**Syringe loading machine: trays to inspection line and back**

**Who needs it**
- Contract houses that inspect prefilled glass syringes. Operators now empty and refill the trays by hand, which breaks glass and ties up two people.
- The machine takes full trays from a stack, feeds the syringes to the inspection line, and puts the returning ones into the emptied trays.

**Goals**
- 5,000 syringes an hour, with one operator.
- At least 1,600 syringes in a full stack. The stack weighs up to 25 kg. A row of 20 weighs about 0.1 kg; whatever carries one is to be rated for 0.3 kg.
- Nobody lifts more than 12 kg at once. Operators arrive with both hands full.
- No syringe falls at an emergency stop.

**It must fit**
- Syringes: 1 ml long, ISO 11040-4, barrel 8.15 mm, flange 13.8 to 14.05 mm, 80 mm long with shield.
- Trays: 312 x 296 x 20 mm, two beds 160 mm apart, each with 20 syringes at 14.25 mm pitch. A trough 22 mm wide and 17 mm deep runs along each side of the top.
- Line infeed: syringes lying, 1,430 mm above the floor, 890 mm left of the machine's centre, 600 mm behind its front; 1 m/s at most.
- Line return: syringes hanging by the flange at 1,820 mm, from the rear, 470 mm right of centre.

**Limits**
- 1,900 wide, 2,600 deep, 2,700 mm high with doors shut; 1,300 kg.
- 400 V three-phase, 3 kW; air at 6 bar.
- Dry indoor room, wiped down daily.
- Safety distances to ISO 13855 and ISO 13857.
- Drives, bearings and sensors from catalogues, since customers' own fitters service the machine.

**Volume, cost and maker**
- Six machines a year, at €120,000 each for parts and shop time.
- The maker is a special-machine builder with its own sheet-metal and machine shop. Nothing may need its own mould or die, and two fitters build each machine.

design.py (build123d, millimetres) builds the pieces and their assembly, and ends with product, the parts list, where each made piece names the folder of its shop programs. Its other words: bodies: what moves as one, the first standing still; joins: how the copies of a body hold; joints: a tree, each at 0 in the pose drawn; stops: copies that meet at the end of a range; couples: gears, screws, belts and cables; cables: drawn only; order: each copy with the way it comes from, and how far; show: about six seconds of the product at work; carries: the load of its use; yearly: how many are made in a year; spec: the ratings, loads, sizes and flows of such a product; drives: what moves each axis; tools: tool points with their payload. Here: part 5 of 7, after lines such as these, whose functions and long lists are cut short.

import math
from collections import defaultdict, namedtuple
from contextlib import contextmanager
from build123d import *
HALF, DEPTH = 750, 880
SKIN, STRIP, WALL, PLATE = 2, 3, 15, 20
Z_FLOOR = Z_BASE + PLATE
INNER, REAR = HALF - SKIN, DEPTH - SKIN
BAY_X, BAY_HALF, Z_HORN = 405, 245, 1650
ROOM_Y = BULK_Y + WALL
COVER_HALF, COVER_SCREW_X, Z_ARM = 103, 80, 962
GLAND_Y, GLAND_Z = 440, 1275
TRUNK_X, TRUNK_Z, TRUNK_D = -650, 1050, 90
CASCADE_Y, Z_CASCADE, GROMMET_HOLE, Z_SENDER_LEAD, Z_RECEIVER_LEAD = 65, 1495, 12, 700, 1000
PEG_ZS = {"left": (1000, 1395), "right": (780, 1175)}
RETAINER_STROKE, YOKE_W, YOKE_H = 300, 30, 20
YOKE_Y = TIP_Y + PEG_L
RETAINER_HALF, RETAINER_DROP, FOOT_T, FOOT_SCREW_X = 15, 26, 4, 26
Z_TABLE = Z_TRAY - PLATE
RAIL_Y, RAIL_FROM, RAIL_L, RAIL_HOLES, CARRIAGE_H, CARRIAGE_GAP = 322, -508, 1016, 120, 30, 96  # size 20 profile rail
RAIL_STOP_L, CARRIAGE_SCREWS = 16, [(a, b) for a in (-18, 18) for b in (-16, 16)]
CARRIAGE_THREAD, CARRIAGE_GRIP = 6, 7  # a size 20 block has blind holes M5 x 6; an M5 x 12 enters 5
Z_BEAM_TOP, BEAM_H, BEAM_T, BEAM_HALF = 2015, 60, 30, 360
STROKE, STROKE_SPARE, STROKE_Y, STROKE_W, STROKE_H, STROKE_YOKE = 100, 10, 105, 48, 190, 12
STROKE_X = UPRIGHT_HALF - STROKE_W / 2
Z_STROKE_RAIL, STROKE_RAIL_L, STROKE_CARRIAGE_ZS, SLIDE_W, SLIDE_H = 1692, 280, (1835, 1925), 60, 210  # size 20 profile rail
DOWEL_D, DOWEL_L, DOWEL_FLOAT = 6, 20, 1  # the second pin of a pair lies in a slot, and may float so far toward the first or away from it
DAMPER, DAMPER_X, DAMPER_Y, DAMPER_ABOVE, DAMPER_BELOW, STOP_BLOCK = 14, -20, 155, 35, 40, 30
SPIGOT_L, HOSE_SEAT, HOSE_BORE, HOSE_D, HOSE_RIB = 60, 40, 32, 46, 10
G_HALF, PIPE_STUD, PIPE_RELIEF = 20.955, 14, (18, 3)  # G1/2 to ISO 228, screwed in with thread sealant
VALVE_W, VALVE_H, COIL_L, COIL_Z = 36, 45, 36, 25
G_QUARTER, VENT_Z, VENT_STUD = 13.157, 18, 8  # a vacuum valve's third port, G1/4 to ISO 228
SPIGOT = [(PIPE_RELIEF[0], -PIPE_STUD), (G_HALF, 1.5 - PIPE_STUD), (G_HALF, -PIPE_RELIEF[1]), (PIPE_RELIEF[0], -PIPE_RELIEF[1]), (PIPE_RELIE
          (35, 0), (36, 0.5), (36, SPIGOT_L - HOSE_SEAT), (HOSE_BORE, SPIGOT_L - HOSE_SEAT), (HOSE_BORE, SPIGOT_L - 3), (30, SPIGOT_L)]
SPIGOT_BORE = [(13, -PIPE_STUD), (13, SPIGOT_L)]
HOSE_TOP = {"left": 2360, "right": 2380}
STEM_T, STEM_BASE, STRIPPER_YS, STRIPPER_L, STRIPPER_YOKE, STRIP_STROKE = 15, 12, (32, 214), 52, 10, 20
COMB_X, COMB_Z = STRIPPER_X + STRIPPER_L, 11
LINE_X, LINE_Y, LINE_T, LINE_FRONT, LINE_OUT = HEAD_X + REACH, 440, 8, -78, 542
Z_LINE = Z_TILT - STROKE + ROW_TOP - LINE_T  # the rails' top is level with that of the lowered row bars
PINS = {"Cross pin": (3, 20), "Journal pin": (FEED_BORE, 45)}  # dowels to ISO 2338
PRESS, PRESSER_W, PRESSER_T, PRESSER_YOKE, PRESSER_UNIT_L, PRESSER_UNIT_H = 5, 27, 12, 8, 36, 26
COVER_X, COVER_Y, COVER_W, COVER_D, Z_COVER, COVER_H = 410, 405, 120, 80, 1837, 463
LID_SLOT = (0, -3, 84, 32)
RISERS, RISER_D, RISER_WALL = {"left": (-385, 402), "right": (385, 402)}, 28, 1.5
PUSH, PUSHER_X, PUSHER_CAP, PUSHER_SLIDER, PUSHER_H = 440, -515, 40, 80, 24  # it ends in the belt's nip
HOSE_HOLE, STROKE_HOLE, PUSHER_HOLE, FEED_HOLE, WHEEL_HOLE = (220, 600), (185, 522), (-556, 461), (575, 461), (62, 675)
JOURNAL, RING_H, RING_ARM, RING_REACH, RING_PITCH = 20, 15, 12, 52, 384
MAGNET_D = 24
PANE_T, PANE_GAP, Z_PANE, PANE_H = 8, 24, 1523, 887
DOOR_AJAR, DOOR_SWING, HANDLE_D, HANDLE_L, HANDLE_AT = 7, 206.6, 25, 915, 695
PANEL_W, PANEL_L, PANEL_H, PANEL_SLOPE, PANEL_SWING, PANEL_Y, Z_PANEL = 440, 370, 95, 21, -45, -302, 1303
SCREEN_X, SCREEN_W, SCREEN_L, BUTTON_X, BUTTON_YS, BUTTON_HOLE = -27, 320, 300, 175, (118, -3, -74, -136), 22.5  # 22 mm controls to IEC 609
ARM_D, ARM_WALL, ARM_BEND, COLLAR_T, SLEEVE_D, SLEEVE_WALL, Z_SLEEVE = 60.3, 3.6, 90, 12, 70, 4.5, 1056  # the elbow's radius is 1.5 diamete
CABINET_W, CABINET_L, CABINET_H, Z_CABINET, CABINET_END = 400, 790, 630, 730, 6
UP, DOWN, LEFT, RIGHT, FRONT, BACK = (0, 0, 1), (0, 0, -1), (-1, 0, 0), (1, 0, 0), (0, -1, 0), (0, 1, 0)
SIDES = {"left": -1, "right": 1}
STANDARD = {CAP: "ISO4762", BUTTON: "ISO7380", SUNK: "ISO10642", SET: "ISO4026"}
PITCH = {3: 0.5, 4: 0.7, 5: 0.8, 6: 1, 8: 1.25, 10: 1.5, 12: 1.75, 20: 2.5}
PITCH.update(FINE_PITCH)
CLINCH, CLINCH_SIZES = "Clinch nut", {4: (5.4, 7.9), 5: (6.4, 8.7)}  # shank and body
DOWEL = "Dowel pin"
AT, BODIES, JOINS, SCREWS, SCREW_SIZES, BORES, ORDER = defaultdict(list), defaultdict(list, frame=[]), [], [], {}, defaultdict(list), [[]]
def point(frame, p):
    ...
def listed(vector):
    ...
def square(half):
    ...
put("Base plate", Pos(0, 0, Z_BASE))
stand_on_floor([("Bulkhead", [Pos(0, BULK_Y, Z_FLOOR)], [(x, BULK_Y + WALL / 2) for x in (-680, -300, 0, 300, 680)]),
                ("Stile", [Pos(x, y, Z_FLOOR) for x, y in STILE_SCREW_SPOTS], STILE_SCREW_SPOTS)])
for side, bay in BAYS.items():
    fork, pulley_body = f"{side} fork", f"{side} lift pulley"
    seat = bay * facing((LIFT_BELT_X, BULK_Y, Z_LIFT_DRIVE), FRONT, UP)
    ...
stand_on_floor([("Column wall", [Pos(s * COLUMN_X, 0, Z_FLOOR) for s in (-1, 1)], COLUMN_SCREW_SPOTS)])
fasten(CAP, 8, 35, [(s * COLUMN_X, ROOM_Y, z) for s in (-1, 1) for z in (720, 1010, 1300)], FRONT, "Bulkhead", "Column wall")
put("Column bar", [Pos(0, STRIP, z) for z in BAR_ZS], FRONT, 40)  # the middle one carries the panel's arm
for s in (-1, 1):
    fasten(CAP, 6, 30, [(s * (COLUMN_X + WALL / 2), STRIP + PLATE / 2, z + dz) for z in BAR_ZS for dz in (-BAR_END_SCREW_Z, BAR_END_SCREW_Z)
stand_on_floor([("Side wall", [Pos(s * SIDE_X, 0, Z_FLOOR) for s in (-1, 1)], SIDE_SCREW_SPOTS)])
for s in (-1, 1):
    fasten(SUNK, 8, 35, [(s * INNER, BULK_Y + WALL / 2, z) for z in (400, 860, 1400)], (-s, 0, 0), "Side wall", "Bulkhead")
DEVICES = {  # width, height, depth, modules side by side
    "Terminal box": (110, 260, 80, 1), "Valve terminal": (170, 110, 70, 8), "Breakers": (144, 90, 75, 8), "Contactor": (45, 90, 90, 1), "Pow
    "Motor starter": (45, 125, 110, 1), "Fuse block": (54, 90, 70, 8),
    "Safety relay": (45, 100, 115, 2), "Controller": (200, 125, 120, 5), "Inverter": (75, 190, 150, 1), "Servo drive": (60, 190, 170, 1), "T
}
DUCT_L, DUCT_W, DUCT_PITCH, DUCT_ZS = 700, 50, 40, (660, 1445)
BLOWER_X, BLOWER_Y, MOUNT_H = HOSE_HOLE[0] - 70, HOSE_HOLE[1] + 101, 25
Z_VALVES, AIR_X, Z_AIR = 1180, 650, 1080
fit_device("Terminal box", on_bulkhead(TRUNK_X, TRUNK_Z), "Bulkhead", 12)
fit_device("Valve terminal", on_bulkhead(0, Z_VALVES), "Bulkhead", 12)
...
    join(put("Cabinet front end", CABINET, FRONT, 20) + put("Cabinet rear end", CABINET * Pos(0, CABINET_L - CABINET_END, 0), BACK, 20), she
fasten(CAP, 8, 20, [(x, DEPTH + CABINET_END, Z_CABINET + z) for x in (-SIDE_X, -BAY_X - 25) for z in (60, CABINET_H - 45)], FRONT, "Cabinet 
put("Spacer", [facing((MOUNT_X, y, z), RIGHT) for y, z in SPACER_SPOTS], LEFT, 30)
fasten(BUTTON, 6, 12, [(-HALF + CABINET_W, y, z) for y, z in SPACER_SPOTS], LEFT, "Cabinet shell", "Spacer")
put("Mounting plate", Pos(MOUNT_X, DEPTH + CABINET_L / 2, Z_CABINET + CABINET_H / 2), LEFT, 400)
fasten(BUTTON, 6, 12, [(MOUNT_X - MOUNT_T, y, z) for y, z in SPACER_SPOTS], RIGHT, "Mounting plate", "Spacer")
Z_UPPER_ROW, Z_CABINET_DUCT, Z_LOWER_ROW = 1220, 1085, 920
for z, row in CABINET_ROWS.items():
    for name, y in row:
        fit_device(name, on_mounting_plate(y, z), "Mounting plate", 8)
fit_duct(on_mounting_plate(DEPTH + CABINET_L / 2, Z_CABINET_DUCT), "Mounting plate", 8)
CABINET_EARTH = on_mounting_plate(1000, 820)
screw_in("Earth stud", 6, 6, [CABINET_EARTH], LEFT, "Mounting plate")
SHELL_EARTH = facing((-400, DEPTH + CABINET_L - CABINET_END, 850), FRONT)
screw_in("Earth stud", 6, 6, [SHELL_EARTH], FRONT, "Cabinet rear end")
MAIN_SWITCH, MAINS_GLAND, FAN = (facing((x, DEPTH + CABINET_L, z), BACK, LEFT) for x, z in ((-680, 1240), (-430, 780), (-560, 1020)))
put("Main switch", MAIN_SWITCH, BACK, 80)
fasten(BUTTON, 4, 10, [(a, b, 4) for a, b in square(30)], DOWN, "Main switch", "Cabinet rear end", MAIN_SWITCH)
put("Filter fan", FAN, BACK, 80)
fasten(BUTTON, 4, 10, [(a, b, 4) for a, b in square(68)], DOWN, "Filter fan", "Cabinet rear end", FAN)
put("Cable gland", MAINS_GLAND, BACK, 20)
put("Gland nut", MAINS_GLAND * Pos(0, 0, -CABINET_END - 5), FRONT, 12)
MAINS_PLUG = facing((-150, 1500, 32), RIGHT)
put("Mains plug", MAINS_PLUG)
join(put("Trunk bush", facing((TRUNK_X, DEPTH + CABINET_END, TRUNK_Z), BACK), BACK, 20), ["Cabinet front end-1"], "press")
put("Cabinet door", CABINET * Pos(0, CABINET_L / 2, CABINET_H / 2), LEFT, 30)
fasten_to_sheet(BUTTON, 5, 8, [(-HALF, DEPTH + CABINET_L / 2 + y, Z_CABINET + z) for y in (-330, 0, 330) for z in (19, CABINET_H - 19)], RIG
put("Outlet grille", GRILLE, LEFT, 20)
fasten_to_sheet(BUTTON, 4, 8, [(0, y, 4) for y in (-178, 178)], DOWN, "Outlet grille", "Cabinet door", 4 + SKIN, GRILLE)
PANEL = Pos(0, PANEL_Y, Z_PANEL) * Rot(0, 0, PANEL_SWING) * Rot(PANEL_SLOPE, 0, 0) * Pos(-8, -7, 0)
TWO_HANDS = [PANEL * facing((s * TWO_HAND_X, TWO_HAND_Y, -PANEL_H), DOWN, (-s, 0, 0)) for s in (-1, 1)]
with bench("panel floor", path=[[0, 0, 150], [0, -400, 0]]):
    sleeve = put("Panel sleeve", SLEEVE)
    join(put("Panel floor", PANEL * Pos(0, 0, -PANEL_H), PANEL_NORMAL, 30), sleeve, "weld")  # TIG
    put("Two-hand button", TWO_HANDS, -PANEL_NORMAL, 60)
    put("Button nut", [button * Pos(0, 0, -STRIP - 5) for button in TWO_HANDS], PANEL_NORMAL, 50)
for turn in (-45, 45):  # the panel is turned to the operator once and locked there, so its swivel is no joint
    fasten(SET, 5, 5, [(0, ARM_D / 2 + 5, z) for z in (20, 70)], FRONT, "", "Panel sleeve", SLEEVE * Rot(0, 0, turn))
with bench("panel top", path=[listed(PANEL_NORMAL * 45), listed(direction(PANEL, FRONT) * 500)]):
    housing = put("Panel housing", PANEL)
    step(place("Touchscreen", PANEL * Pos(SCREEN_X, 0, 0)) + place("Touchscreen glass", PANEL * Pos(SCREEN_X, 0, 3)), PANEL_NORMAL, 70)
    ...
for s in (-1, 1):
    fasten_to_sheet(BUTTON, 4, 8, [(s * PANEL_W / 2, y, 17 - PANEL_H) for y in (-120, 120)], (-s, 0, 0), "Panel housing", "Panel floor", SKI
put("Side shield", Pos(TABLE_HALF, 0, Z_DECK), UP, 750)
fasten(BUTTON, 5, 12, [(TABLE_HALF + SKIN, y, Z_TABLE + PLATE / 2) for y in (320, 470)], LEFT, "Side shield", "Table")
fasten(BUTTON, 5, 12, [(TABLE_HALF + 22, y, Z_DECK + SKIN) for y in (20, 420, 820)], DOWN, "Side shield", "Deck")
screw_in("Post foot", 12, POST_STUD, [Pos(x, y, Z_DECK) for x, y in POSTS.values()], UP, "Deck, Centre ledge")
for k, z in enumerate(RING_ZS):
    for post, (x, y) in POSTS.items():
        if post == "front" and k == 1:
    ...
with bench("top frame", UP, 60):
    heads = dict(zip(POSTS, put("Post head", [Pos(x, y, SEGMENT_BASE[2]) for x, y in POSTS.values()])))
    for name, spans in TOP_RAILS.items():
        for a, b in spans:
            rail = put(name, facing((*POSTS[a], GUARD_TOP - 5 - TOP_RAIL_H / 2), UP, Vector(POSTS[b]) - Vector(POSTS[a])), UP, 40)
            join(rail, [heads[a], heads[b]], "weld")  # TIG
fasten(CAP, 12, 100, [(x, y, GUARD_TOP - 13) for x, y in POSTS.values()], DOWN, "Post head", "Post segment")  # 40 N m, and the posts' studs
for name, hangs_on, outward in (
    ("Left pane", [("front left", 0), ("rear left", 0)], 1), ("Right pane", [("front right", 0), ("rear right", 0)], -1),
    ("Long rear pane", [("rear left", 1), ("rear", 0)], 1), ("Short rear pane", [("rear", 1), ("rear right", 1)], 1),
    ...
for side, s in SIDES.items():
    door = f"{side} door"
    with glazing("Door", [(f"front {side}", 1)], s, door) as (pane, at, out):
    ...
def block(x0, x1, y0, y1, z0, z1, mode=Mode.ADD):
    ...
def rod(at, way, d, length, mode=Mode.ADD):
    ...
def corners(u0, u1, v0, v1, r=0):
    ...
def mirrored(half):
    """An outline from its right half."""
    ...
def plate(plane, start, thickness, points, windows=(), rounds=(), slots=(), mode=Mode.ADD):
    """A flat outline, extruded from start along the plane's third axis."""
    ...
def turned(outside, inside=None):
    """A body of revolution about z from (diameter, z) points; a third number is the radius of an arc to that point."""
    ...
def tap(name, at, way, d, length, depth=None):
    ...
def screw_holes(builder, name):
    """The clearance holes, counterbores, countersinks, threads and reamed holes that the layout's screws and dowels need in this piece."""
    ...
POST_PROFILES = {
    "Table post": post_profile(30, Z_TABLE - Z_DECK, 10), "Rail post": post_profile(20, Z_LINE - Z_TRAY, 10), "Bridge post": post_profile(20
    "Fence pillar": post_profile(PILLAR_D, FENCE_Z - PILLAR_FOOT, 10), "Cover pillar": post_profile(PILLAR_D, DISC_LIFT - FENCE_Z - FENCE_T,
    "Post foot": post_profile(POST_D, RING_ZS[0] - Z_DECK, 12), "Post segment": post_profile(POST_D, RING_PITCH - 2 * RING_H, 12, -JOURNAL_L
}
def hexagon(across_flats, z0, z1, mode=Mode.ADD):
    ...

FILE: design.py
def rodless_barrel(half, z0, z1, length, caps, cap_rise):
    """The barrel of a rodless cylinder along y, with its slot and the end caps that stop the slider."""
    plate(Plane.XZ, 0, length, corners(-half, half, z0, z1, 2))
    for y0, y1 in caps:
        block(-half, half, y0, y1, z0, z1 + cap_rise)
    block(-4, 4, caps[0][1], caps[1][0], z1 - 6, z1, Mode.SUBTRACT)


def make_retainer_cylinder():
    length, start = REAR - WALL - ROOM_Y, YOKE_Y + YOKE_W / 2 - 50 - ROOM_Y
    with BuildPart() as part:
        rodless_barrel(RETAINER_HALF, -RETAINER_DROP - 10, -16, length, [(0, start), (start + 100 + RETAINER_STROKE, length)], 10)
        for y in (0, length - FOOT_T):
            block(-FOOT_SCREW_X - 8, FOOT_SCREW_X + 8, y, y + FOOT_T, -RETAINER_DROP - 10, -16)
        screw_holes(part, "Retainer cylinder")
    return part.part


def make_retainer_slider():
    with BuildPart() as part:
        block(-22, 22, -50, 50, -16, 0)
        block(-3.95, 3.95, -50, 50, -21.9, -16)
        screw_holes(part, "Retainer slider")
    return part.part


def make_pusher_cylinder():
    length = PUSH + PUSHER_SLIDER + 2 * PUSHER_CAP
    with BuildPart() as part:
        rodless_barrel(15, 0, PUSHER_H, length, [(0, PUSHER_CAP), (length - PUSHER_CAP, length)], 6)
        screw_holes(part, "Pusher cylinder")
    return part.part


def make_pusher_slider():
    with BuildPart() as part:
        block(-15, 15, 0, PUSHER_SLIDER, 0, 20)
        block(-3.95, 3.95, 0, PUSHER_SLIDER, -5.9, 0)
        screw_holes(part, "Pusher slider")
    return part.part


def make_stroke_cylinder():
    with BuildPart() as part:
        plate(Plane.XY, -STROKE_H, STROKE_H, corners(-STROKE_W / 2, STROKE_W / 2, -STROKE_W / 2, STROKE_W / 2, 3))
        rod((0, 0, 0), DOWN, 12.1, 25, Mode.SUBTRACT)
        rod((0, 0, -25), DOWN, 32.1, STROKE + STROKE_SPARE + 10, Mode.SUBTRACT)
        screw_holes(part, "Stroke cylinder")
    return part.part


def make_stroke_yoke():
    """Piston, rod and the self-aligning flange."""
    length = STROKE + STROKE_SPARE + 25
    with BuildPart() as part:
        plate(Plane.XY, 0, STROKE_YOKE, corners(-14, 14, -28, 28, 3))
        rod((0, 0, 0), DOWN, 12, length)
        rod((0, 0, -length), DOWN, 32, 10)
        screw_holes(part, "Stroke yoke")
    return part.part


def make_shock_absorber():
    with BuildPart() as part:
        turned([(DAMPER - 2, -DAMPER_BELOW), (DAMPER, 1 - DAMPER_BELOW), (DAMPER, DAMPER_ABOVE - 20), (18, DAMPER_ABOVE - 20), (18, DAMPER_ABOVE)])
        hexagon(17, 0, 5)
    return part.part


def make_stripper_cylinder():
    with BuildPart() as part:
        plate(Plane.YZ, 0, STRIPPER_L, corners(-18, 18, -13, 13, 3))
        rod((14, 0, 0), RIGHT, 16.1, STRIP_STROKE + 6, Mode.SUBTRACT)
        for y, d in ((-13, 4.06), (0, 6.1), (13, 4.06)):
            rod((20, y, 0), RIGHT, d, STRIPPER_L, Mode.SUBTRACT)
        screw_holes(part, "Stripper cylinder")
    return part.part


def make_stripper_yoke():
    with BuildPart() as part:
        block(STRIPPER_L, STRIPPER_L + STRIPPER_YOKE, -18, 18, -COMB_Z, COMB_Z)
        rod((14, 0, 0), RIGHT, 16, 6)
        for x, y, d in ((21, -13, 4), (20, 0, 6), (21, 13, 4)):
            rod((x, y, 0), RIGHT, d, STRIPPER_L - x)
        screw_holes(part, "Stripper yoke")
    return part.part


def make_presser_cylinder():
    with BuildPart() as part:
        plate(Plane.YZ, 0, PRESSER_UNIT_L, corners(-29, 29, -PRESSER_UNIT_H / 2, PRESSER_UNIT_H / 2, 3))
        rod((8, 0, 0), RIGHT, 12.1, PRESS + 6, Mode.SUBTRACT)
        for x, y, d in ((2, -22, 6.06), (14, 0, 6.1), (2, 22, 6.06)):
            rod((x, y, 0), RIGHT, d, PRESSER_UNIT_L, Mode.SUBTRACT)
        screw_holes(part, "Presser cylinder")
    return part.part


def make_presser_yoke():
    with BuildPart() as part:
        block(PRESSER_UNIT_L, PRESSER_UNIT_L + PRESSER_YOKE, -28, 28, -10, 10)
        rod((8, 0, 0), RIGHT, 12, 6)
        for x, y in ((3, -22), (14, 0), (3, 22)):
            rod((x, y, 0), RIGHT, 6, PRESSER_UNIT_L - x)
        screw_holes(part, "Presser yoke")
    return part.part


def make_head_valve():
    with BuildPart() as part:
        plate(Plane.XY, 0, STRIP, corners(-35, 35, -78, 5, 3))
        block(-35, 35, -78, -36, STRIP, 28)
        for x in (-15, 15):
            rod((x, -36, 16), BACK, 12, 10)
        screw_holes(part, "Head valve")
    return part.part


def rail_section(play=0):
    return mirrored([(10 + play, 0), (10 + play, 9 - play), (7.5 + play, 11.5), (10 + play, 14 + play), (10 + play, 17.5 + play)])


def profile_rail(name, length):
    with BuildPart() as part:
        plate(Plane.YZ, 0, length, rail_section())
        screw_holes(part, name)
    return part.part


def make_profile_rail():
    return profile_rail("Profile rail", RAIL_L)


def make_stroke_rail():
    return profile_rail("Stroke rail", STROKE_RAIL_L)


def rail_carriage(name):
    with BuildPart() as part:
        block(-26, 26, -22, 22, 4.5, CARRIAGE_H)
        block(-39, 39, -21, 21, 5, CARRIAGE_H - 1)
        plate(Plane.YZ, -39, 78, rail_section(0.04), mode=Mode.SUBTRACT)
        for a, b in CARRIAGE_SCREWS:
            tap(name, (a, b, CARRIAGE_H), DOWN, 5, CARRIAGE_THREAD)
    return part.part


def make_rail_carriage():
    return rail_carriage("Rail carriage")


def make_stroke_carriage():
    return rail_carriage("Stroke carriage")


def make_rail_stop():
    with BuildPart() as part:
        plate(Plane.YZ, 0, RAIL_STOP_L, mirrored([(22, 0), (22, 17), (11.5, 17), (11.5, 21)]), windows=[corners(-10.1, 10.1, -1, 17.6)])
        screw_holes(part, "Rail stop")
    return part.part


def make_queue_sensor():
    """It reaches over the slot, and looks down on the flanges."""
    with BuildPart() as part:
        block(-31, -17, -14, 14, 0, 4)
        plate(Plane.XZ, -5, 10, [(-31, 4), (-17, 4), (-17, 10), (6, 10), (6, 24, 2), (-31, 24, 2)])
        screw_holes(part, "Queue sensor")
    return part.part


def make_earth_stud():
    with BuildPart() as part:
        turned([(5, -6), (6, -5.5), (6, 0), (14, 0), (14, 2), (6, 2), (6, 18)])
        for z in (2, 9):
            hexagon(10, z, z + 5)
        rod((0, 0, 7), UP, 12, 2)
    return part.part


def bush(hole, sheet, bore):
    with BuildPart() as part:
        turned([(hole - 1, -sheet - 2), (hole * 1.02, -sheet), (hole * 1.02, 0), (hole + 6, 0), (hole + 6, 2)], [(bore, -sheet - 2), (bore, 2)])
    return part.part


def make_grommet():
    return bush(GROMMET_HOLE, STRIP, 6)


def make_trunk_bush():
    return bush(TRUNK_D, CABINET_END, TRUNK_D - 10)


def make_lid_grommet():
    x, y, length, width = LID_SLOT
    with BuildPart() as part:
        for grow, z, height, mode in ((0.6, 0, STRIP, Mode.ADD), (6, STRIP, 2, Mode.ADD), (-5, 0, STRIP + 2, Mode.SUBTRACT)):
            with BuildSketch(Plane.XY.offset(z)), Locations((x, y)):
                SlotOverall(length + grow, width + grow)
            extrude(amount=height, mode=mode)
    return part.part


def make_vacuum_valve():
    """Drawn as it stands without current, open to the blower. With current its poppet shuts that port and opens the third, at its side, so that the head lets go."""
    half, stud = VALVE_W / 2, SPIGOT[0][1]
    with BuildPart() as part:
        turned(SPIGOT[:5])
        plate(Plane.XY, 0, VALVE_H, corners(-half, half, -half, half, 3))
        plate(Plane.XZ, half, COIL_L, corners(-14, 14, COIL_Z - 14, COIL_Z + 14, 4))
        rod((0, 0, stud), UP, SPIGOT_BORE[0][0], VALVE_H - stud, Mode.SUBTRACT)
        rod((0, 0, VALVE_H), DOWN, G_HALF, 4 - stud, Mode.SUBTRACT)
        tap("Vacuum valve", (-half, 0, VENT_Z), RIGHT, G_QUARTER, VENT_STUD + 2, VENT_STUD + 2.5)
    return part.part


def make_vent_filter():
    with BuildPart() as part:
        turned([(G_QUARTER - 2, -VENT_STUD), (G_QUARTER, 1 - VENT_STUD), (G_QUARTER, 0), (16, 0), (16, 28), (12, 30)])
        hexagon(17, 0, 5)
        rod((0, 0, -VENT_STUD), UP, 9, VENT_STUD + 26, Mode.SUBTRACT)
    return part.part


def make_vacuum_switch():
    with BuildPart() as part:
        turned([(4, -5), (5, -4.5), (5, 0), (12, 0), (12, 6), (16, 6), (16, 34), (14, 35)])
        hexagon(14, 0, 6)
    return part.part


def make_hose_clip():
    with BuildPart() as part:
        rod((0, 0, 0), UP, HOSE_D + 1.6, 12)
        rod((-10, HOSE_D / 2 + 4, 6), RIGHT, 10, 20)
        rod((0, 0, 0), UP, HOSE_D - 0.4, 12, Mode.SUBTRACT)
    return part.part


def make_mains_plug():
    with BuildPart() as part:
        turned([(24, 0), (32, 25), (56, 40), (56, 88), (64, 88), (64, 98), (56, 98), (56, 135)])
        rod((0, 0, 100), UP, 50, 35, Mode.SUBTRACT)
        with Locations((0, 0, 100)), PolarLocations(13, 5):
            Cylinder(2.5, 33, align=(Align.CENTER, Align.CENTER, Align.MIN))
    return part.part


def suction_hose(side):
    """A corrugated hose in an arch from a vacuum valve to its head."""
    span = HOSE_ENDS[side] - HOSE_STARTS[side]
    radius, cuff = math.hypot(span.X, span.Y) / 2, SPIGOT_L - HOSE_SEAT
    spring = HOSE_TOP[side] - HOSE_STARTS[side].Z - radius
    with BuildLine(Plane.XZ) as path:
        Line((0, cuff), (0, spring))
        CenterArc((radius, spring), radius, 180, -180)
        Line((2 * radius, spring), (2 * radius, span.Z + cuff))
    line = path.wire()
    count = 2 * round(line.length / HOSE_RIB)
    stations = [Plane(line @ (k / count), x_dir=BACK, z_dir=line % (k / count)) for k in range(count + 1)]
    with BuildPart() as part:
        add(Solid.make_loft([Wire.make_circle(HOSE_D / 2 - 3.5 * (1 - k % 2), plane) for k, plane in enumerate(stations)], ruled=True))
        with BuildSketch(stations[0]):
            Circle((HOSE_BORE - 0.8) / 2)
        sweep(path=line, mode=Mode.SUBTRACT)
    return part.part


def make_suction_hose_left():
    return suction_hose("left")


def make_suction_hose_right():
    return suction_hose("right")


def make_reject_bin():
    with BuildPart() as part:
        for wall, mode in ((0, Mode.ADD), (3, Mode.SUBTRACT)):
            for z, x, y in ((wall, 130, 290), (195, 156, 320)):
                with BuildSketch(Plane.XY.offset(z)):
                    RectangleRounded(x - 2 * wall, y - 2 * wall, 20 - wall)
            loft(mode=mode)
        plate(Plane.XY, 182, 13, corners(-86, 86, -168, 168, 26), windows=[corners(-76, 76, -158, 158, 18)])
    return part.part


def make_device(name):
    """A control unit with a mounting lug at each end, the seams of its modules and a step for the terminals above and below."""
    width, height, depth, modules = DEVICES[name]
    with BuildPart() as part:
        block(-width / 2, width / 2, -height / 2, height / 2, 0, depth - 12)
        block(-width / 2, width / 2, 12 - height / 2, height / 2 - 12, depth - 12, depth)
        block(-12, 12, -height / 2 - 14, height / 2 + 14, 0, STRIP)
        for x in (width * (k / modules - 0.5) for k in range(1, modules)):
            block(x - 0.5, x + 0.5, -height / 2, height / 2, depth - 16, depth, Mode.SUBTRACT)
        screw_holes(part, name)
    return part.part


def make_cable_duct():
    half = DUCT_W / 2
    with BuildPart() as part:
        plate(Plane.YZ, -DUCT_L / 2, DUCT_L, corners(-half, half, 0, DUCT_W - 20), windows=[corners(SKIN - half, half - SKIN, SKIN, DUCT_W)])
        with Locations((0, 0, 20)), GridLocations(DUCT_PITCH, 0, DUCT_L // DUCT_PITCH, 1):
            Box(14, DUCT_W, 24, mode=Mode.SUBTRACT)
        screw_holes(part, "Cable duct")
    return part.part


def make_air_unit():
    """Shut-off valve, filter-regulator with its gauge, and dump valve."""
    with BuildPart() as part:
        block(-62, 62, 15, 45, 0, STRIP)
        block(-44, 44, -22, 22, 0, 52)
        for x in (-22, 22):
            rod((x, -22, 28), FRONT, 38, 100)
        rod((-22, 22, 28), BACK, 32, 45)
        rod((-22, 0, 52), UP, 40, 20)
        screw_holes(part, "Air unit")
    return part.part


def make_rubber_mount():
    with BuildPart() as part:
        turned([(30, 0), (30, 2), (26, 6), (26, MOUNT_H - 6), (30, MOUNT_H - 2), (30, MOUNT_H)])
        screw_holes(part, "Rubber mount")
    return part.part


def make_blower():
    """Side channel, motor, two silencers and the inlet filter."""
    with BuildPart() as part:
        plate(Plane.XY, 0, 4, corners(-110, 110, -62, 62, 8))
        rod((0, -135, 135), BACK, 246, 68)
        rod((0, -67, 135), BACK, 125, 185)
        for x in (-45, 45):
            rod((x, -90, 37), BACK, 70, 190)
        block(-38, 38, 0, 80, 190, 240)
        rod((70, -101, 200), UP, 40, 90)
        rod((70, -101, 290), UP, 110, 120)
        rod((70, -101, 410), UP, HOSE_BORE, 30)
        screw_holes(part, "Blower")
    return part.part


def make_cable_gland():
    with BuildPart() as part:
        turned([(20, -11), (20, 0), (22, 0), (22, 20), (17, 26)], [(12, -11), (12, 26)])
        hexagon(24, 0, 5)
        hexagon(24, 9, 18)
        rod((0, 0, -11), UP, 12, 37, Mode.SUBTRACT)
    return part.part


def make_air_inlet():
    with BuildPart() as part:
        turned([(20, -11), (20, 0), (18, 0), (18, 14), (14, 14), (14, 17), (19, 17), (19, 19)])
        hexagon(24, 0, 7)
        rod((0, 0, -11), UP, 10, 30, Mode.SUBTRACT)
    return part.part


def make_cable_clip():
    with BuildPart() as part:
        block(-14, 14, -20, 21, 0, SKIN)
        block(-14, 14, -20, 4, SKIN, 18)
        rod((0, -21, 10), BACK, 10, 26, Mode.SUBTRACT)
        screw_holes(part, "Cable clip")
    return part.part


def make_main_switch():
    with BuildPart() as part:
        plate(Plane.XY, 0, 4, corners(-38, 38, -38, 38, 5))
        rod((0, 0, 0), DOWN, 50, 65)
        rod((0, 0, 4), UP, 56, 14)
        block(-6, 6, -27, 27, 18, 34)
        screw_holes(part, "Main switch")
    return part.part


def make_filter_fan():
    with BuildPart() as part:
        plate(Plane.XY, 0, 4, corners(-78, 78, -78, 78, 6))
        rod((0, 0, 0), DOWN, 120, 45)
        with Locations((0, 0, 4)), GridLocations(0, 14, 1, 8):
            Box(108, 7, 14, mode=Mode.SUBTRACT)
        screw_holes(part, "Filter fan")
    return part.part


def make_outlet_grille():
    with BuildPart() as part:
        plate(Plane.XY, 0, 4, corners(-35, 35, -190, 190, 5), slots=[(x, 0, 320, 7, 90) for x in (-14, 0, 14)])
        screw_holes(part, "Outlet grille")
    return part.part


def make_touchscreen():
    x, y = SCREEN_W / 2, SCREEN_L / 2
    with BuildPart() as part:
        plate(Plane.XY, 0, 4.5, corners(-x, x, -y, y, 3))
        plate(Plane.XY, -50, 50, corners(15 - x, x - 15, 15 - y, y - 15, 3))
        block(32 - x, x - 32, 36 - y, y - 36, 3, 5, Mode.SUBTRACT)
        screw_holes(part, "Touchscreen")
    return part.part


def make_touchscreen_glass():
    with BuildPart() as part:
        Box(SCREEN_W - 64, SCREEN_L - 72, 1.5, align=(Align.CENTER, Align.CENTER, Align.MIN))
    return part.part


def control(front):
    with BuildPart() as part:
        turned([(21, -40), (22, -39), (22, 0), *front])
    return part.part


def make_stop_button_base():
    return control([(50, 0), (50, 6), (38, 10), (36, 22)])


def make_blanking_cap():
    return control([(32, 0), (32, 2), (28, 4)])


def make_push_button():
    return control([(31, 0), (31, 8), (28, 12), (23, 12), (23, 13)])


def make_two_hand_button():
    """It lies sunk in its shroud, where only a finger works it."""
    return control([(40, 0), (40, 18), (36, 18), (36, 4), (28, 4), (28, 10), (23, 11)])


def make_stop_button_head():
    with BuildPart() as part:
        turned([(30, 22), (40, 24), (40, 40), (20, 48, 14)])
    return part.part


def make_corner_pad():
    with BuildPart() as part:
        plate(Plane.YZ, -42, 84, [(0, -12), (0, 48), (-14, 41, 3), (-14, -12, 3)])
    return part.part


def make_edge_protector():
    with BuildPart() as part:
        block(PANE_GAP, HANDLE_AT - HANDLE_D / 2, -SKIN / 2, SKIN / 2, 0, 50)
    return part.part


def make_door_switch():
    with BuildPart() as part:
        turned([(8, 0.2 - RING_ARM), (8, 0), (24, 0), (24, 10), (20, 12)])
    return part.part


def make_door_magnet():
    with BuildPart() as part:
        rod((0, 0, 0), UP, MAGNET_D, PANE_T)
    return part.part


def make_pane_knob():
    with BuildPart() as part:
        turned([(18, 0), (16, 8), (38, 11), (40, 16), (32, 20)])
        screw_holes(part, "Pane knob")
    return part.part


# ======== What each piece is made of, or bought as ========

STEEL, FREE_STEEL, ALLOY, SHEET_ALLOY, ACETAL = "stainless steel 304", "stainless steel 303", "aluminium 6061-T6", "aluminium 5052-H32", "acetal (POM)"
BRUSHED, ANODISED, BLACK = "stainless steel", "anodised aluminium", "black anodised aluminium"
MADE = {name: (material, finish) for material, finish, names in (
    (STEEL, BRUSHED, "Base plate, Column wall, Stile, Deck, Centre ledge, Jamb strip, Column strip, Lower column cover, Upper column cover, Left skin, Right skin, Hatch, Rear skin, Rear hatch, "
                     "Cable hook, Bay liner left, Bay liner right, Tray guide left, Tray guide right, Back channel left, Back channel right, Liner foot, Pulley guard, Tine, Peg, Tray finger, Shuttle shield, "
                     "Bridge, Tray roof, Rear guide, Stop block, Riser tube, Roller bracket, Upright leg, "
                     "Left cheek, Right cheek, Stripper comb, Inner outfeed rail, Outer outfeed rail, Inner return rail, Outer return rail, Motor cover, Motor cover lid, "
                     "Wheel stand, Chute, Chute stand, Chute bracket, Cabinet shell, "
                     "Cabinet front end, Cabinet rear end, Cabinet door, Arm collar, Panel arm, Panel sleeve, Panel floor, Panel housing, Side shield, Post head, Pane ring, Hinge ring, "
                     "Front top rail, Side top rail, Long top rail, Short top rail"),
    (FREE_STEEL, BRUSHED, "Leg, Idler stud, Table post, Rail post, Bridge post, Roller axle, Hose spigot, Tilt shaft, Shaft cap, Tilt pinion, Wheel hub, Post foot, Post segment, Post spacer, Clamp disc, "
                          "Fence pillar, Cover pillar, Feed shaft, Hinge sleeve"),
    (ALLOY, "chrome", "Wheel cap"),
    (SHEET_ALLOY, "#d9cb9b paint", "Wheel cover"),
    (ALLOY, ANODISED, "Side wall, Column bar, Channel sill, Carriage plate, Lift belt block, Slide plate, Retainer yoke, Shuttle belt block, Beam, Vacuum block, Front hanger, Rear hanger, Head arm, "
                      "Union block, Head stem, Manifold left, Manifold right, Mast, Rail rib, Door handle"),
    (ALLOY, BLACK, "Bulkhead, Table, Bin shelf, Shuttle plate, Front guide left, Front guide right"),
    (SHEET_ALLOY, "aluminium", "Mounting plate"),
    ("phosphor bronze", "bronze", "Tilt gear"),
    (ACETAL, "white plastic", "Peg guide, Channel runner, Row bar, Outfeed guide, Return guide, Pusher finger, Turning wheel, Wheel fence, Feed screw, Presser"),
    ("PA12", "white plastic", "Flange keeper, Wheel tongue"),
    (ACETAL, "grey plastic", "Hold-down roller, Chute bed, Chute kerb, Zigzag strip"),
    ("acrylic", "white plastic", "Sign plate"),
    ("PC", "clear", "Door, Left pane, Right pane, Long rear pane, Short rear pane, Chute hood"),
    ("silicone", "white rubber", "Row gasket"),
    ("foam", "light grey rubber", "Row pad"),
    (STEEL, BRUSHED, "Throat plate, Throat block"),
) for name in names.split(", ")}

LIFT_MOTOR, TRANSFER_MOTOR = "worm-geared motor 400 V 0.12 kW 2800 rpm 40:1 with brake and encoder", "servo motor 400 W with resolver and planetary gearbox 10:1"
TILT_MOTOR, BELT_MOTOR = "servo motor 200 W with brake, multi-turn absolute encoder and planetary gearbox 15:1", "brushless motor 24 V 90 W with controller and planetary gearbox 20:1"
FEED_MOTOR, IDLER_UNIT = "worm-geared servo motor 24 V 20 W 5:1 with controller and absolute encoder on its hollow shaft", "toothed idler pulley T10, 16 teeth, on two ball bearings, bore 12"
RETAINER_UNIT, PUSHER_UNIT = "guided rodless air cylinder 16 x 300 with feet and two switches", "guided magnetically coupled air cylinder 10 x 440 with two switches"
STROKE_UNIT, STRIPPER_UNIT = "air cylinder 32 x 110 with air cushions, rod lock, self-aligning flange and two switches", "guided compact air cylinder 16 x 20 with spring return"
STROKE_RAIL_UNIT, PRESSER_UNIT = "profile rail guide size 20 x 280 with two preloaded carriages", "guided compact air cylinder 12 x 5 with spring return"
RAIL_UNIT, SCREEN_UNIT, STOP_UNIT = "profile rail guide size 20 x 1016 with two sealed carriages", "touch panel 24 V 20 W", "emergency stop button 22 mm with two break contacts"
CURTAIN_UNIT = "safety light curtain 24 V, type 4 to IEC 61496, 14 mm resolution, 15 ms"
GREY, DARK, GREEN = "light grey plastic", "black plastic", "#4f7065 rubber"
BOUGHT = {  # sold as, finish, grams, and the material of what is soft
    "Levelling foot": ("levelling foot M20 with 90 pad", "dark grey paint", 620), "Lift shaft": ("hardened and ground stainless shaft 25 h6 x 1408, tapped M10 at both ends", "steel", 5350),
    "Ball bush unit": ("tandem linear ball bearing unit 25 with wipers", "aluminium", 1100), "Lift buffer": ("rubber buffer ring 25 x 40 x 10", "black rubber", 9),
    "Lift gearmotor": (LIFT_MOTOR, "#3d5f86 paint", 7600), "Lift gearmotor shaft": (LIFT_MOTOR, "steel", 120),
    "Transfer servo": (TRANSFER_MOTOR, "black paint", 2600), "Transfer servo shaft": (TRANSFER_MOTOR, "steel", 130),
    "Geared servo": (TILT_MOTOR, "dark grey paint", 2200), "Geared servo shaft": (TILT_MOTOR, "steel", 100),
    "Belt gearmotor": (BELT_MOTOR, "black paint", 1100), "Belt gearmotor shaft": (BELT_MOTOR, "steel", 100),
    "Belt pulley": ("timing pulley T10, 16 teeth, bore 14 with keyway", "aluminium", 150), "Belt clamp": ("toothed clamp plate for T10 x 25 belt, 60 long", "aluminium", 55),
    "Idler pulley": (IDLER_UNIT, "aluminium", 140), "Idler sleeve": (IDLER_UNIT, "steel", 30), "Gear key": ("parallel key 6 x 4 x 25 to DIN 6885-3", "steel", 4),
    "Feed gearmotor": (FEED_MOTOR, "black paint", 650), "Feed gearmotor sleeve": (FEED_MOTOR, "steel", 30),
    "Presser cylinder": (PRESSER_UNIT, "aluminium", 140), "Presser yoke": (PRESSER_UNIT, "aluminium", 45),
    "Level sensor": ("laser distance sensor 24 V, 65 to 135 mm, repeats to 0.07 mm", DARK, 35), "Two-hand button": ("shrouded push button 22 mm with a make and a break contact", DARK, 60),
    "Light curtain sender": (f"sender 1260 x 15 x 26 of a {CURTAIN_UNIT}, with brackets and cascade socket", BLACK, 620),
    "Light curtain receiver": (f"receiver 1260 x 15 x 26 of a {CURTAIN_UNIT}, with floating blanking, brackets and cascade socket", BLACK, 620),
    "Throat light curtain sender": (f"cascade sender 120 x 15 x 26 of a {CURTAIN_UNIT}", BLACK, 70), "Throat light curtain receiver": (f"cascade receiver 120 x 15 x 26 of a {CURTAIN_UNIT}", BLACK, 70),
    "Vent filter": ("sintered filter G1/4", "bronze", 20), "Vacuum switch": ("vacuum switch 24 V M5 with two set points", DARK, 20),
    "Stroke rail": (STROKE_RAIL_UNIT, "blackened steel", 620), "Stroke carriage": (STROKE_RAIL_UNIT, "blackened steel", 300), "Shock absorber": ("shock absorber M14 x 1.5, 20 J, with stop collar", "blackened steel", 75),
    "Motor starter": ("motor starter 400 V with overload release 1.6 to 2.5 A and 24 V coil", "dark grey plastic", 700), "Fuse block": ("electronic fuse block 24 V, eight channels of 1 to 10 A", GREY, 200),
    "Lift belt": ("steel-corded timing belt T10 x 25 x 2880", GREEN, 340), "Transfer belt": ("steel-corded timing belt T10 x 25 x 2360 with pin joint", "black rubber", 270),
    "Line belt": ("timing belt T10 x 25 x 920 with 3 mm soft back and pin joint", "light grey rubber", 170), "Retaining washer": ("large washer 6.4 x 18 x 1.6 to ISO 7093", BRUSHED, 3),
    "Slot washer": ("clamping washer 8.4 x 23 x 4 to DIN 6340", BRUSHED, 11), "Rail stop": ("rubber end buffer for a size 20 rail", "black rubber", 12),
    "Queue sensor": ("photoelectric sensor 24 V on a foot", DARK, 25), "Earth stud": ("earth stud M6 with ring lug, lock washers and nuts", "brass", 14),
    "Grommet": ("rubber grommet 12 x 6", "black rubber", 1), "Trunk bush": ("rubber grommet 90 x 80", "black rubber", 20), "Hose clip": ("worm-drive hose clip 40 to 50", BRUSHED, 25),
    "Lid grommet": ("oblong rubber grommet 84 x 32", "black rubber", 6), "Air inlet": ("bulkhead push-in fitting M20 x 1.5 for 10 mm tube", "nickel", 50),

    "Vacuum valve": ("3/2 vacuum solenoid valve G1/2 with G1/4 vent port, 24 V 8 W, 13 bore, normally open", "aluminium", 260), "Door magnet": ("coded actuator 24 x 8 with holding magnet", DARK, 15),
    "Mains plug": ("mains plug 400 V 16 A, five poles, to IEC 60309", "red plastic", 160),
    "Lift switch": ("inductive proximity switch 24 V, 15 mm on all metals", "orange plastic", 130), "Photo sensor": ("photoelectric sensor 24 V", GREY, 40), "Door switch": ("coded safety switch 24 V with holding magnet, 10 N", DARK, 25),
    "Retainer cylinder": (RETAINER_UNIT, "aluminium", 800), "Retainer slider": (RETAINER_UNIT, "aluminium", 200), "Pusher cylinder": (PUSHER_UNIT, "aluminium", 700), "Pusher slider": (PUSHER_UNIT, "aluminium", 120),
    "Stroke cylinder": (STROKE_UNIT, "aluminium", 950), "Stroke yoke": (STROKE_UNIT, "steel", 300), "Stripper cylinder": (STRIPPER_UNIT, "aluminium", 105), "Stripper yoke": (STRIPPER_UNIT, "aluminium", 35),
    "Head valve": ("solenoid air valve 3/2, 24 V, with two outlets", "orange plastic", 160), "Profile rail": (RAIL_UNIT, "blackened steel", 2250), "Rail carriage": (RAIL_UNIT, "blackened steel", 300),
    "Lip seal": ("rotary shaft seal 20 x 32 x 7 FKM", "black rubber", 8), "Hinge bush": ("wrapped plain bush 25 x 28 x 10 to ISO 3547", "bronze", 10),
    "Suction hose left": ("corrugated suction hose 32 x 770", "#e6e0cf plastic", 220, "TPU"), "Suction hose right": ("corrugated suction hose 32 x 850", "#e6e0cf plastic", 240, "TPU"),
    "Reject bin": ("plastic bin 8 litres", "#d0203a plastic", 550), "Cable duct": ("slotted cable duct 50 x 30", "grey plastic", 200),
    "Terminal box": ("terminal box with 40 terminals", GREY, 1500), "Valve terminal": ("valve terminal 24 V with eight 5/2 valves, a regulator and sixteen inputs", "#5577aa plastic", 1300),
    "Breakers": ("circuit breaker set 400 V 10 A", GREY, 1000), "Contactor": ("four-pole contactor 400 V 20 A with 24 V coil", "dark grey plastic", 380), "Power supply": ("power supply 24 V 20 A", "aluminium", 1200),
    "Safety relay": ("configurable two-channel safety relay 24 V with two-hand input to ISO 13851, two light curtain inputs and drive outputs", "yellow plastic", 300), "Controller": ("modular PLC 24 V with I/O modules", "dark grey plastic", 2200),
    "Inverter": ("frequency inverter 400 V 0.37 kW with brake output, safe torque off and safely limited speed", "dark grey plastic", 1400), "Servo drive": ("servo drive 230 V 400 W with safe torque off, safely limited speed and torque", DARK, 1200),
    "Terminal strip": ("terminal strip with 26 terminals and earth bar", "grey plastic", 600), "Spacer": ("hexagon spacer M6 x 20", "zinc steel", 9),
    "Air unit": ("filter-regulator G1/2 with gauge and 24 V dump valve", GREY, 900), "Rubber mount": ("rubber mount 30 x 25 M8", "black rubber", 45), "Blower": ("two-stage side-channel blower 400 V 0.7 kW 200 mbar with filter and relief valve", "grey paint", 14000),
    "Cable gland": ("cable gland M20 x 1.5", "grey plastic", 12), "Gland nut": ("lock nut M20 x 1.5", "grey plastic", 3), "Cable clip": ("cable clip", "white plastic", 10),
    "Main switch": ("main switch 400 V 16 A", "red plastic", 220), "Filter fan": ("filter fan 24 V 5 W", GREY, 500), "Outlet grille": ("ventilation grille 70 x 380", "dark grey plastic", 90),
    "Touchscreen": (SCREEN_UNIT, "#d8d8d4 plastic", 3000), "Touchscreen glass": (SCREEN_UNIT, "#5c6062 plastic", 220), "Stop button base": (STOP_UNIT, "yellow plastic", 70), "Stop button head": (STOP_UNIT, "red plastic", 20),
    "Blanking cap": ("blanking plug 22 mm", GREY, 15), "Push button": ("push button 22 mm 24 V", "chrome", 50), "Button nut": ("ring nut M22 x 1", DARK, 4),
    "Corner pad": ("foam corner protector", "yellow rubber", 15), "Edge protector": ("self-adhesive edge protector 50 x 2", "yellow plastic", 70), "Pane knob": ("mushroom knob 40 M6", DARK, 25),
}
STANDARD_PARTS = {DOWEL: f"ISO2338 {DOWEL_D}x{DOWEL_L}", **{name: f"ISO2338 {d}x{length}" for name, (d, length) in PINS.items()},
                  "Tilt bearing inner": "BEARING 6005", "Tilt bearing outer": "BEARING 6005",
                  "Foot nut": "ISO4035 M20", "Tongue nut": "ISO4032 M5", **{f"{CLINCH} M{d}": f"CLINCH M{d}" for d in CLINCH_SIZES},
                  **{name: f"{STANDARD[kind]} M{d}x{length}" for name, (kind, d, length) in SCREW_SIZES.items()}}
THREADS = {  # male, diameter, pitch, from z, to z; tapped holes come from the layout
    "Levelling foot": (True, 20, 2.5, 40, 105), "Cable gland": (True, 20, 1.5, 0, -11), "Gland nut": (False, 20, 1.5, 0, 5), "Spacer": (False, 6, 1, 0, 20), "Button nut": (False, 22, 1, 0, 5),
    "Earth stud": (True, 6, 1, 0, -6), "Door switch": (True, 8, 1.25, 0, 0.2 - RING_ARM), "Air inlet": (True, 20, 1.5, 0, -11),
    **dict.fromkeys(("Hose spigot", "Vacuum valve"), (True, G_HALF, PITCH[G_HALF], -PIPE_RELIEF[1], -PIPE_STUD)), "Shock absorber": (True, DAMPER, PITCH[DAMPER], 0, -DAMPER_BELOW),
    **{name: (True, 22, 1, 0, -39) for name in ("Stop button base", "Blanking cap", "Push button", "Two-hand button")},
    "Vent filter": (True, G_QUARTER, PITCH[G_QUARTER], 0, -VENT_STUD), "Vacuum switch": (True, 5, PITCH[5], 0, -5),
    **{name: (True, profile[1][0], PITCH[profile[1][0]], profile[2][1], profile[0][1]) for name, profile in POST_PROFILES.items()},
}


def piece_entry(name):
    if name in STANDARD_PARTS:
        return {"bought": STANDARD_PARTS[name], "finish": BRUSHED}
    threads = [{"male": False, "d": b.tap, "pitch": PITCH[b.tap], "from": listed(b.at), "to": listed(b.at + b.way * b.tap_depth)} for b in BORES[name] if b.tap]
    if name in THREADS:
        male, d, pitch, z0, z1 = THREADS[name]
        threads.append({"male": male, "d": d, "pitch": pitch, "from": [0, 0, z0], "to": [0, 0, z1]})
    if name == "Vacuum valve":
        threads.append({"male": False, "d": G_HALF, "pitch": PITCH[G_HALF], "from": [0, 0, VALVE_H], "to": [0, 0, VALVE_H - PIPE_STUD - 4]})
    words = dict(zip(("bought", "finish", "grams", "material"), BOUGHT[name])) if name in BOUGHT else {"folder": name.lower().replace(" ", "_").replace("-", "_"), "material": MADE[name][0], "finish": MADE[name][1]}
    return {**words, "threads": threads} if threads else words


def placed(name, piece):
    return [where * piece for where in AT[name]]


# ======== Cables, air tubes and the vacuum hose; their ways inside ========

Knot = namedtuple("Knot", "at body hangs")
CABLES = []
BLACK_LEAD, GREY_LEAD, ORANGE_LEAD, EARTH_LEAD, AIR_TUBE = "black rubber", "grey rubber", "#c9741c rubber", "#9ac02a plastic", "#2a6cb5 plastic"
TRUNK_LANES = [(TRUNK_X + 17 * a, TRUNK_Z + 18 * b) for b in (-1, 0, 1) for a in (-1.5, -0.5, 0.5, 1.5)] + [(TRUNK_X + 17 * a, TRUNK_Z + 31) for a in (-0.5, 0.5)]
TRUNK_LANES += [(TRUNK_X + 35, TRUNK_Z + 18 * b) for b in (-0.5, 0.5)]
NEAR, FAR = ROOM_Y + 12, ROOM_Y + 23
LOW_LANES, HIGH_LANES = ([z + 10 * k for k in (-1.5, -0.5, 0.5, 1.5)] for z in DUCT_ZS)
BOX_TOP, BOX_BOTTOM, BOX_SIDE, BOX_LID = TRUNK_Z + 130, TRUNK_Z - 130, TRUNK_X + 55, ROOM_Y + 80
VALVE_TOP, VALVE_BOTTOM, VALVE_SIDE, Z_WINDOW = Z_VALVES + 55, Z_VALVES - 55, 85, Z_ARM + 66
ARCHES = {"left": [(-370, 380, 2375), (-300, 360, 2325), (-175, 255, 2235), (-100, 165, 2160)], "right": [(385, 355, 2370), (360, 250, 2310), (225, 150, 2223), (120, 85, 2140)]}


def on(body, *at):
    """A corner, or an end, that moves with a body."""
    return Knot(Vector(*at), body, False)


def hang(body, *at):
    """A point of a free loop."""
    return Knot(Vector(*at), body, True)


def cable(d, finish, *points):
    """Straight runs from corner to corner, with bends of 3.5 diameters."""
    knots = [p if isinstance(p, Knot) else on("frame", p) for p in points]
    runs = [(b.at - a.at).normalized() for a, b in zip(knots, knots[1:])]
    through = []
    for knot, before, after in zip(knots, runs[:1] + runs, runs + runs[-1:]):
        lead = 3.5 * d * math.tan(math.radians(before.get_angle(after)) / 2)
        spots = [(knot.at, (before + after).normalized())] if knot.hangs or lead < 1 else [(knot.at - before * lead, before), (knot.at + after * lead, after)]
        through += [[knot.body, listed(at), listed(way)] for at, way in spots]
    CABLES.append({"d": d, "finish": finish, "through": through})


def device(name, number=1):
    """The middle of a device's back in the cabinet, its height and its depth."""
    return AT[name][number - 1].position, *DEVICES[name][1:3]


def into_duct(name, number, depth):
    """From a device's terminals through the duct's nearest slot."""
    (at, height, _), middle = device(name, number), DEPTH + CABINET_L / 2
    y = middle + DUCT_PITCH * round((at.Y - middle) / DUCT_PITCH)
    return [(at.X - depth, y, at.Z + math.copysign(height / 2, Z_CABINET_DUCT - at.Z)), (at.X - depth, y, Z_CABINET_DUCT)]


def trunk(name, number, lane, y, rise=0):
    """From a device's front through the hole into the base, as far as y."""
    (at, _, depth), (x, z) = device(name, number), TRUNK_LANES[lane]
    return [(at.X - depth, at.Y, at.Z + rise), (x, at.Y, at.Z + rise), (x, at.Y - 110, z), (x, y, z)]


def trunk_to_lane(name, number, lane, y, lane_y, lane_z):
    x = TRUNK_LANES[lane][0]
    return [*trunk(name, number, lane, y, 60), (x, y, lane_z), (x, lane_y, lane_z)]


def from_box(x, y, z):
    return [(TRUNK_X + x, y, BOX_TOP if z > TRUNK_Z else BOX_BOTTOM), (TRUNK_X + x, y, z)]


def from_valves(x, y, z):
    return [(x, y, VALVE_TOP), (x, y, z)]


def riser(side, way, spot, top):
    """The way goes on along its lane, and up into a motor cover."""
    x, y, _ = Vector(RISERS[side]) + Vector(spot)
    return [*way, (x, *way[-1][1:]), (x, y, Z_TABLE - 40), (x, y, top)]


def arch(side, way, spot):
    """On through the cover's lid, in a free arch to the beam."""
    shift = Vector(spot[0], spot[1], spot[1])
    loop = [hang(body, Vector(p) + shift) for body, p in zip(("frame", "beam", "beam", "beam"), ARCHES[side])]
    return [*riser(side, way, spot, Z_COVER + COVER_H + 25), *loop, on("beam", Vector(SIDES[side] * 70, 55, Z_BEAM_TOP + 35) + shift)]


def through_column(x, y):
    return [(BOX_SIDE, y, Z_WINDOW), (x, y, Z_WINDOW), (x, 100, Z_WINDOW)]


def through_arm(name, lane, x, z=0):
    """As far as the top of the elbow; x and z are its place in the collar's bore."""
    chord = round(ARM_BEND * (1 - math.tan(math.radians(22.5))))
    way = trunk(name, 1, lane, 640 + 2 * x + 3 * z, 1.5 * z)
    return [*way, (-150, *way[-1][1:]), (x, 450, Z_ARM + z), (x, PANEL_Y + chord, Z_ARM + z), (x, PANEL_Y + z, Z_ARM + chord)]


# ---- In the cabinet
outside, plug = point(MAINS_GLAND, (0, 0, 70)), MAINS_PLUG.position
cable(11, GREY_LEAD, plug, plug - Vector(60, 0, 0), (outside.X, plug.Y, 6), (outside.X, outside.Y, 6), outside, point(MAINS_GLAND, (0, 0, -45)),
      (MAIN_SWITCH.position.X, outside.Y - 115, outside.Z), point(MAIN_SWITCH, (0, -25, -45)))
at, _, depth = device("Breakers")
cable(10, BLACK_LEAD, point(MAIN_SWITCH, (0, 0, -65)), (MAIN_SWITCH.position.X, at.Y, MAIN_SWITCH.position.Z), (at.X - depth, at.Y, MAIN_SWITCH.position.Z))
for k, (a, m, b, n) in enumerate((
    ("Breakers", 1, "Contactor", 1), ("Contactor", 1, "Contactor", 2), ("Contactor", 2, "Inverter", 1), ("Contactor", 2, "Inverter", 2), ("Contactor", 2, "Servo drive", 1),
    *(("Servo drive", n, "Servo drive", n + 1) for n in (1, 2, 3)), ("Breakers", 1, "Power supply", 1), ("Breakers", 1, "Motor starter", 1), ("Controller", 1, "Motor starter", 1),
    ("Power supply", 1, "Fuse block", 1), ("Fuse block", 1, "Safety relay", 1), ("Fuse block", 1, "Controller", 1), ("Fuse block", 1, "Terminal strip", 1),
    ("Fuse block", 1, "Contactor", 1), ("Contactor", 2, "Terminal strip", 1),
    ("Safety relay", 1, "Contactor", 1), ("Safety relay", 1, "Contactor", 2), ("Controller", 1, "Servo drive", 4), ("Inverter", 2, "Servo drive", 1), ("Inverter", 1, "Inverter", 2),
    ("Controller", 1, "Terminal strip", 1), ("Safety relay", 1, "Terminal strip", 1), ("Safety relay", 1, "Controller", 1),
    *(("Safety relay", 1, "Inverter", n) for n in (1, 2)), *(("Safety relay", 1, "Servo drive", n) for n in (1, 2, 3, 4)),
)):
    depth = 13 + 6 * (k % 3)
    cable(5, BLACK_LEAD, *dict.fromkeys(into_duct(a, m, depth) + into_duct(b, n, depth)[::-1]))
at, _, depth = device("Fuse block")
cable(4, BLACK_LEAD, at - Vector(depth, 0, 0), (FAN.position.X, at.Y, at.Z), point(FAN, (0, 0, -110)), point(FAN, (0, 0, -45)))
at, height, _ = device("Terminal strip")
x, z = at.X - 25, at.Z - height / 2
cable(5, EARTH_LEAD, point(MAIN_SWITCH, (10, -25, -25)), point(MAIN_SWITCH, (10, -480, -25)), (x, at.Y + 60, MAIN_SWITCH.position.Z - 480), (x, at.Y + 60, z))
lug = point(CABINET_EARTH, (0, 6, 8))
cable(5, EARTH_LEAD, (lug.X, lug.Y, z), lug)
lug, stud = point(CABINET_EARTH, (0, -6, 8)), point(SHELL_EARTH, (0, 0, 18))
cable(5, EARTH_LEAD, lug, (lug.X, lug.Y, 785), (stud.X, stud.Y - 36, 785), stud - Vector(0, 36, 0), stud)

# ---- From the cabinet to the base, the motors and the panel
cable(6, EARTH_LEAD, *trunk("Terminal strip", 1, 8, 500, -10), point(FRAME_EARTH, (0, 0, 140)), point(FRAME_EARTH, (0, 0, 18)))
cable(14, GREY_LEAD, *trunk("Terminal strip", 1, 5, BOX_LID, 5))
Z_LYING = Z_FLOOR + 6
for n, motor in enumerate(AT["Lift gearmotor"]):
    plug, encoder, y = point(motor, (155, -30, -163)), point(motor, (342, -30, -63)), 822 + 13 * n
    cable(10, ORANGE_LEAD, *trunk("Inverter", n + 1, n, y, 60), (TRUNK_LANES[n][0], y, Z_LYING), (plug.X, y, Z_LYING), (plug.X, 600, Z_LYING), (plug.X, 600, plug.Z), plug)
    z = LOW_LANES[2 + n]
    cable(6, GREY_LEAD, *from_box(20 + 12 * n, FAR, z), (encoder.X - 90, FAR, z), (encoder.X, encoder.Y, z), encoder)
plug = point(AT["Blower"][0], (0, 80, 215))
cable(8, BLACK_LEAD, *trunk("Motor starter", 1, 2, 848), (TRUNK_LANES[2][0], 848, Z_LYING), (plug.X, 848, Z_LYING), (plug.X, 848, plug.Z), plug)
plug = point(AT["Transfer servo"][0], (47, 0, -167))
cable(8, ORANGE_LEAD, *trunk_to_lane("Servo drive", 1, 3, 560, FAR, HIGH_LANES[2]), (plug.X - 100, FAR, HIGH_LANES[2]), plug - Vector(40, 0, 0), plug)
plug = point(WHEEL_SEAT, (47, 0, -137))
cable(8, ORANGE_LEAD, *trunk("Servo drive", 2, 4, WHEEL_HOLE[1], 60), (TRUNK_LANES[4][0], WHEEL_HOLE[1], HIGH_LANES[2]), (*WHEEL_HOLE, HIGH_LANES[2]), (WHEEL_HOLE[0], plug.Y, plug.Z), plug)
cable(8, GREY_LEAD, *through_arm("Controller", 11, -4), (-4, PANEL_Y, Z_PANEL - 54))
cable(6, GREY_LEAD, *through_arm("Safety relay", 10, 5), (5, PANEL_Y, Z_PANEL - 74), *(point(PANEL, (BUTTON_X, BUTTON_YS[0], z)) for z in (-72, -40)))

for y in BUTTON_YS[2:]:
    cable(4, BLACK_LEAD, *(point(PANEL, (x, max(y, -125) if x < BUTTON_X else y, z)) for x, z in ((80, -50), (80, -70), (BUTTON_X, -70), (BUTTON_X, -40))))
for lane, z, button in zip((12, 13), (8, -8), TWO_HANDS):
    cable(4, GREY_LEAD, *through_arm("Safety relay", lane, 0, z), (0, PANEL_Y + z, Z_PANEL - 78), point(button, (11, 0, -20)))

# ---- Air: inlet, filter-regulator, valve terminal, cylinders; vacuum: blower to beam
cable(10, AIR_TUBE, (HALF, GLAND_Y, GLAND_Z), (AIR_X - 22, GLAND_Y, GLAND_Z), (AIR_X - 22, FAR, Z_AIR + 100), (AIR_X - 22, FAR, Z_AIR + 22))
cable(10, AIR_TUBE, (AIR_X - 44, FAR, Z_AIR), (50, FAR, Z_AIR), (50, FAR, VALVE_BOTTOM))
cable(8, GREY_LEAD, (BOX_SIDE, 410, BOX_TOP - 15), (-VALVE_SIDE, 410, BOX_TOP - 15))
way = trunk("Safety relay", 1, 9, 470, 25)
cable(5, BLACK_LEAD, *way, (AIR_X + 22, *way[-1][1:]), (AIR_X + 22, 470, Z_AIR), (AIR_X + 22, ROOM_Y + 52, Z_AIR))  # the dump valve
plug = point(FEED, (-90, -14, -2))
cable(6, BLACK_LEAD, *from_box(44, 405, HIGH_LANES[3] - 5), (FEED_HOLE[0], FEED_HOLE[1], HIGH_LANES[3] - 5), (*FEED_HOLE, plug.Z), plug)
TUBE, SWITCH_LEAD = (6, AIR_TUBE), (4, BLACK_LEAD)
for k, (spot, line) in enumerate(zip(square(4), (TUBE, TUBE, TUBE, SWITCH_LEAD))):  # up, down, rod lock, switches
    (x, y, _), z = Vector(STROKE_HOLE) + Vector(spot), 1830 + 16 * k
    cable(*line, *from_valves(43 + 12 * k, 405, 1390), (x, y, 1390), (x, y, z), (x, 215, z), (STROKE_X, 215, z), (STROKE_X, STROKE_Y + STROKE_W / 2, z))
for k, line in enumerate((TUBE, TUBE, SWITCH_LEAD)):  # out, back, switches
    y, z = PUSHER_HOLE[1] + 7 * (k - 1), Z_LINE + LINE_T + PUSHER_H / 2
    cable(4, line[1], *from_valves(-55 - 12 * k, 400 + 10 * k, HIGH_LANES[0]), (PUSHER_HOLE[0], y, HIGH_LANES[0]), (PUSHER_HOLE[0], y, z), (PUSHER_X - 15, y, z))
    for side, s in SIDES.items():
        for z, port in zip(PEG_ZS[side], (VALVE_BOTTOM + 20, VALVE_TOP - 20)):
            y, drop = NEAR + 10 + 18 * k, z - YOKE_H / 2 - RETAINER_DROP
            cable(*line, (s * VALVE_SIDE, y, port), (s * (port - 1000), y, port), (s * (port - 1000), y, drop), (s * (BAY_X - RETAINER_HALF), y, drop))
x, (_, y, z) = FEED_HOLE[0] + 7, PRESSER.position
cable(4, AIR_TUBE, *from_valves(20, 415, HIGH_LANES[0]), (x, FEED_HOLE[1], HIGH_LANES[0]), (x, FEED_HOLE[1], z), (x, y, z), PRESSER.position)
spigot = point(AT["Hose spigot"][2], (0, 0, SPIGOT_L))
cable(38, "#e6e0cf plastic", on("beam", spigot), on("beam", spigot + Vector(0, 85, 0)), (*HOSE_HOLE, spigot.Z - STROKE), point(AT["Blower"][0], (70, -101, 440)))
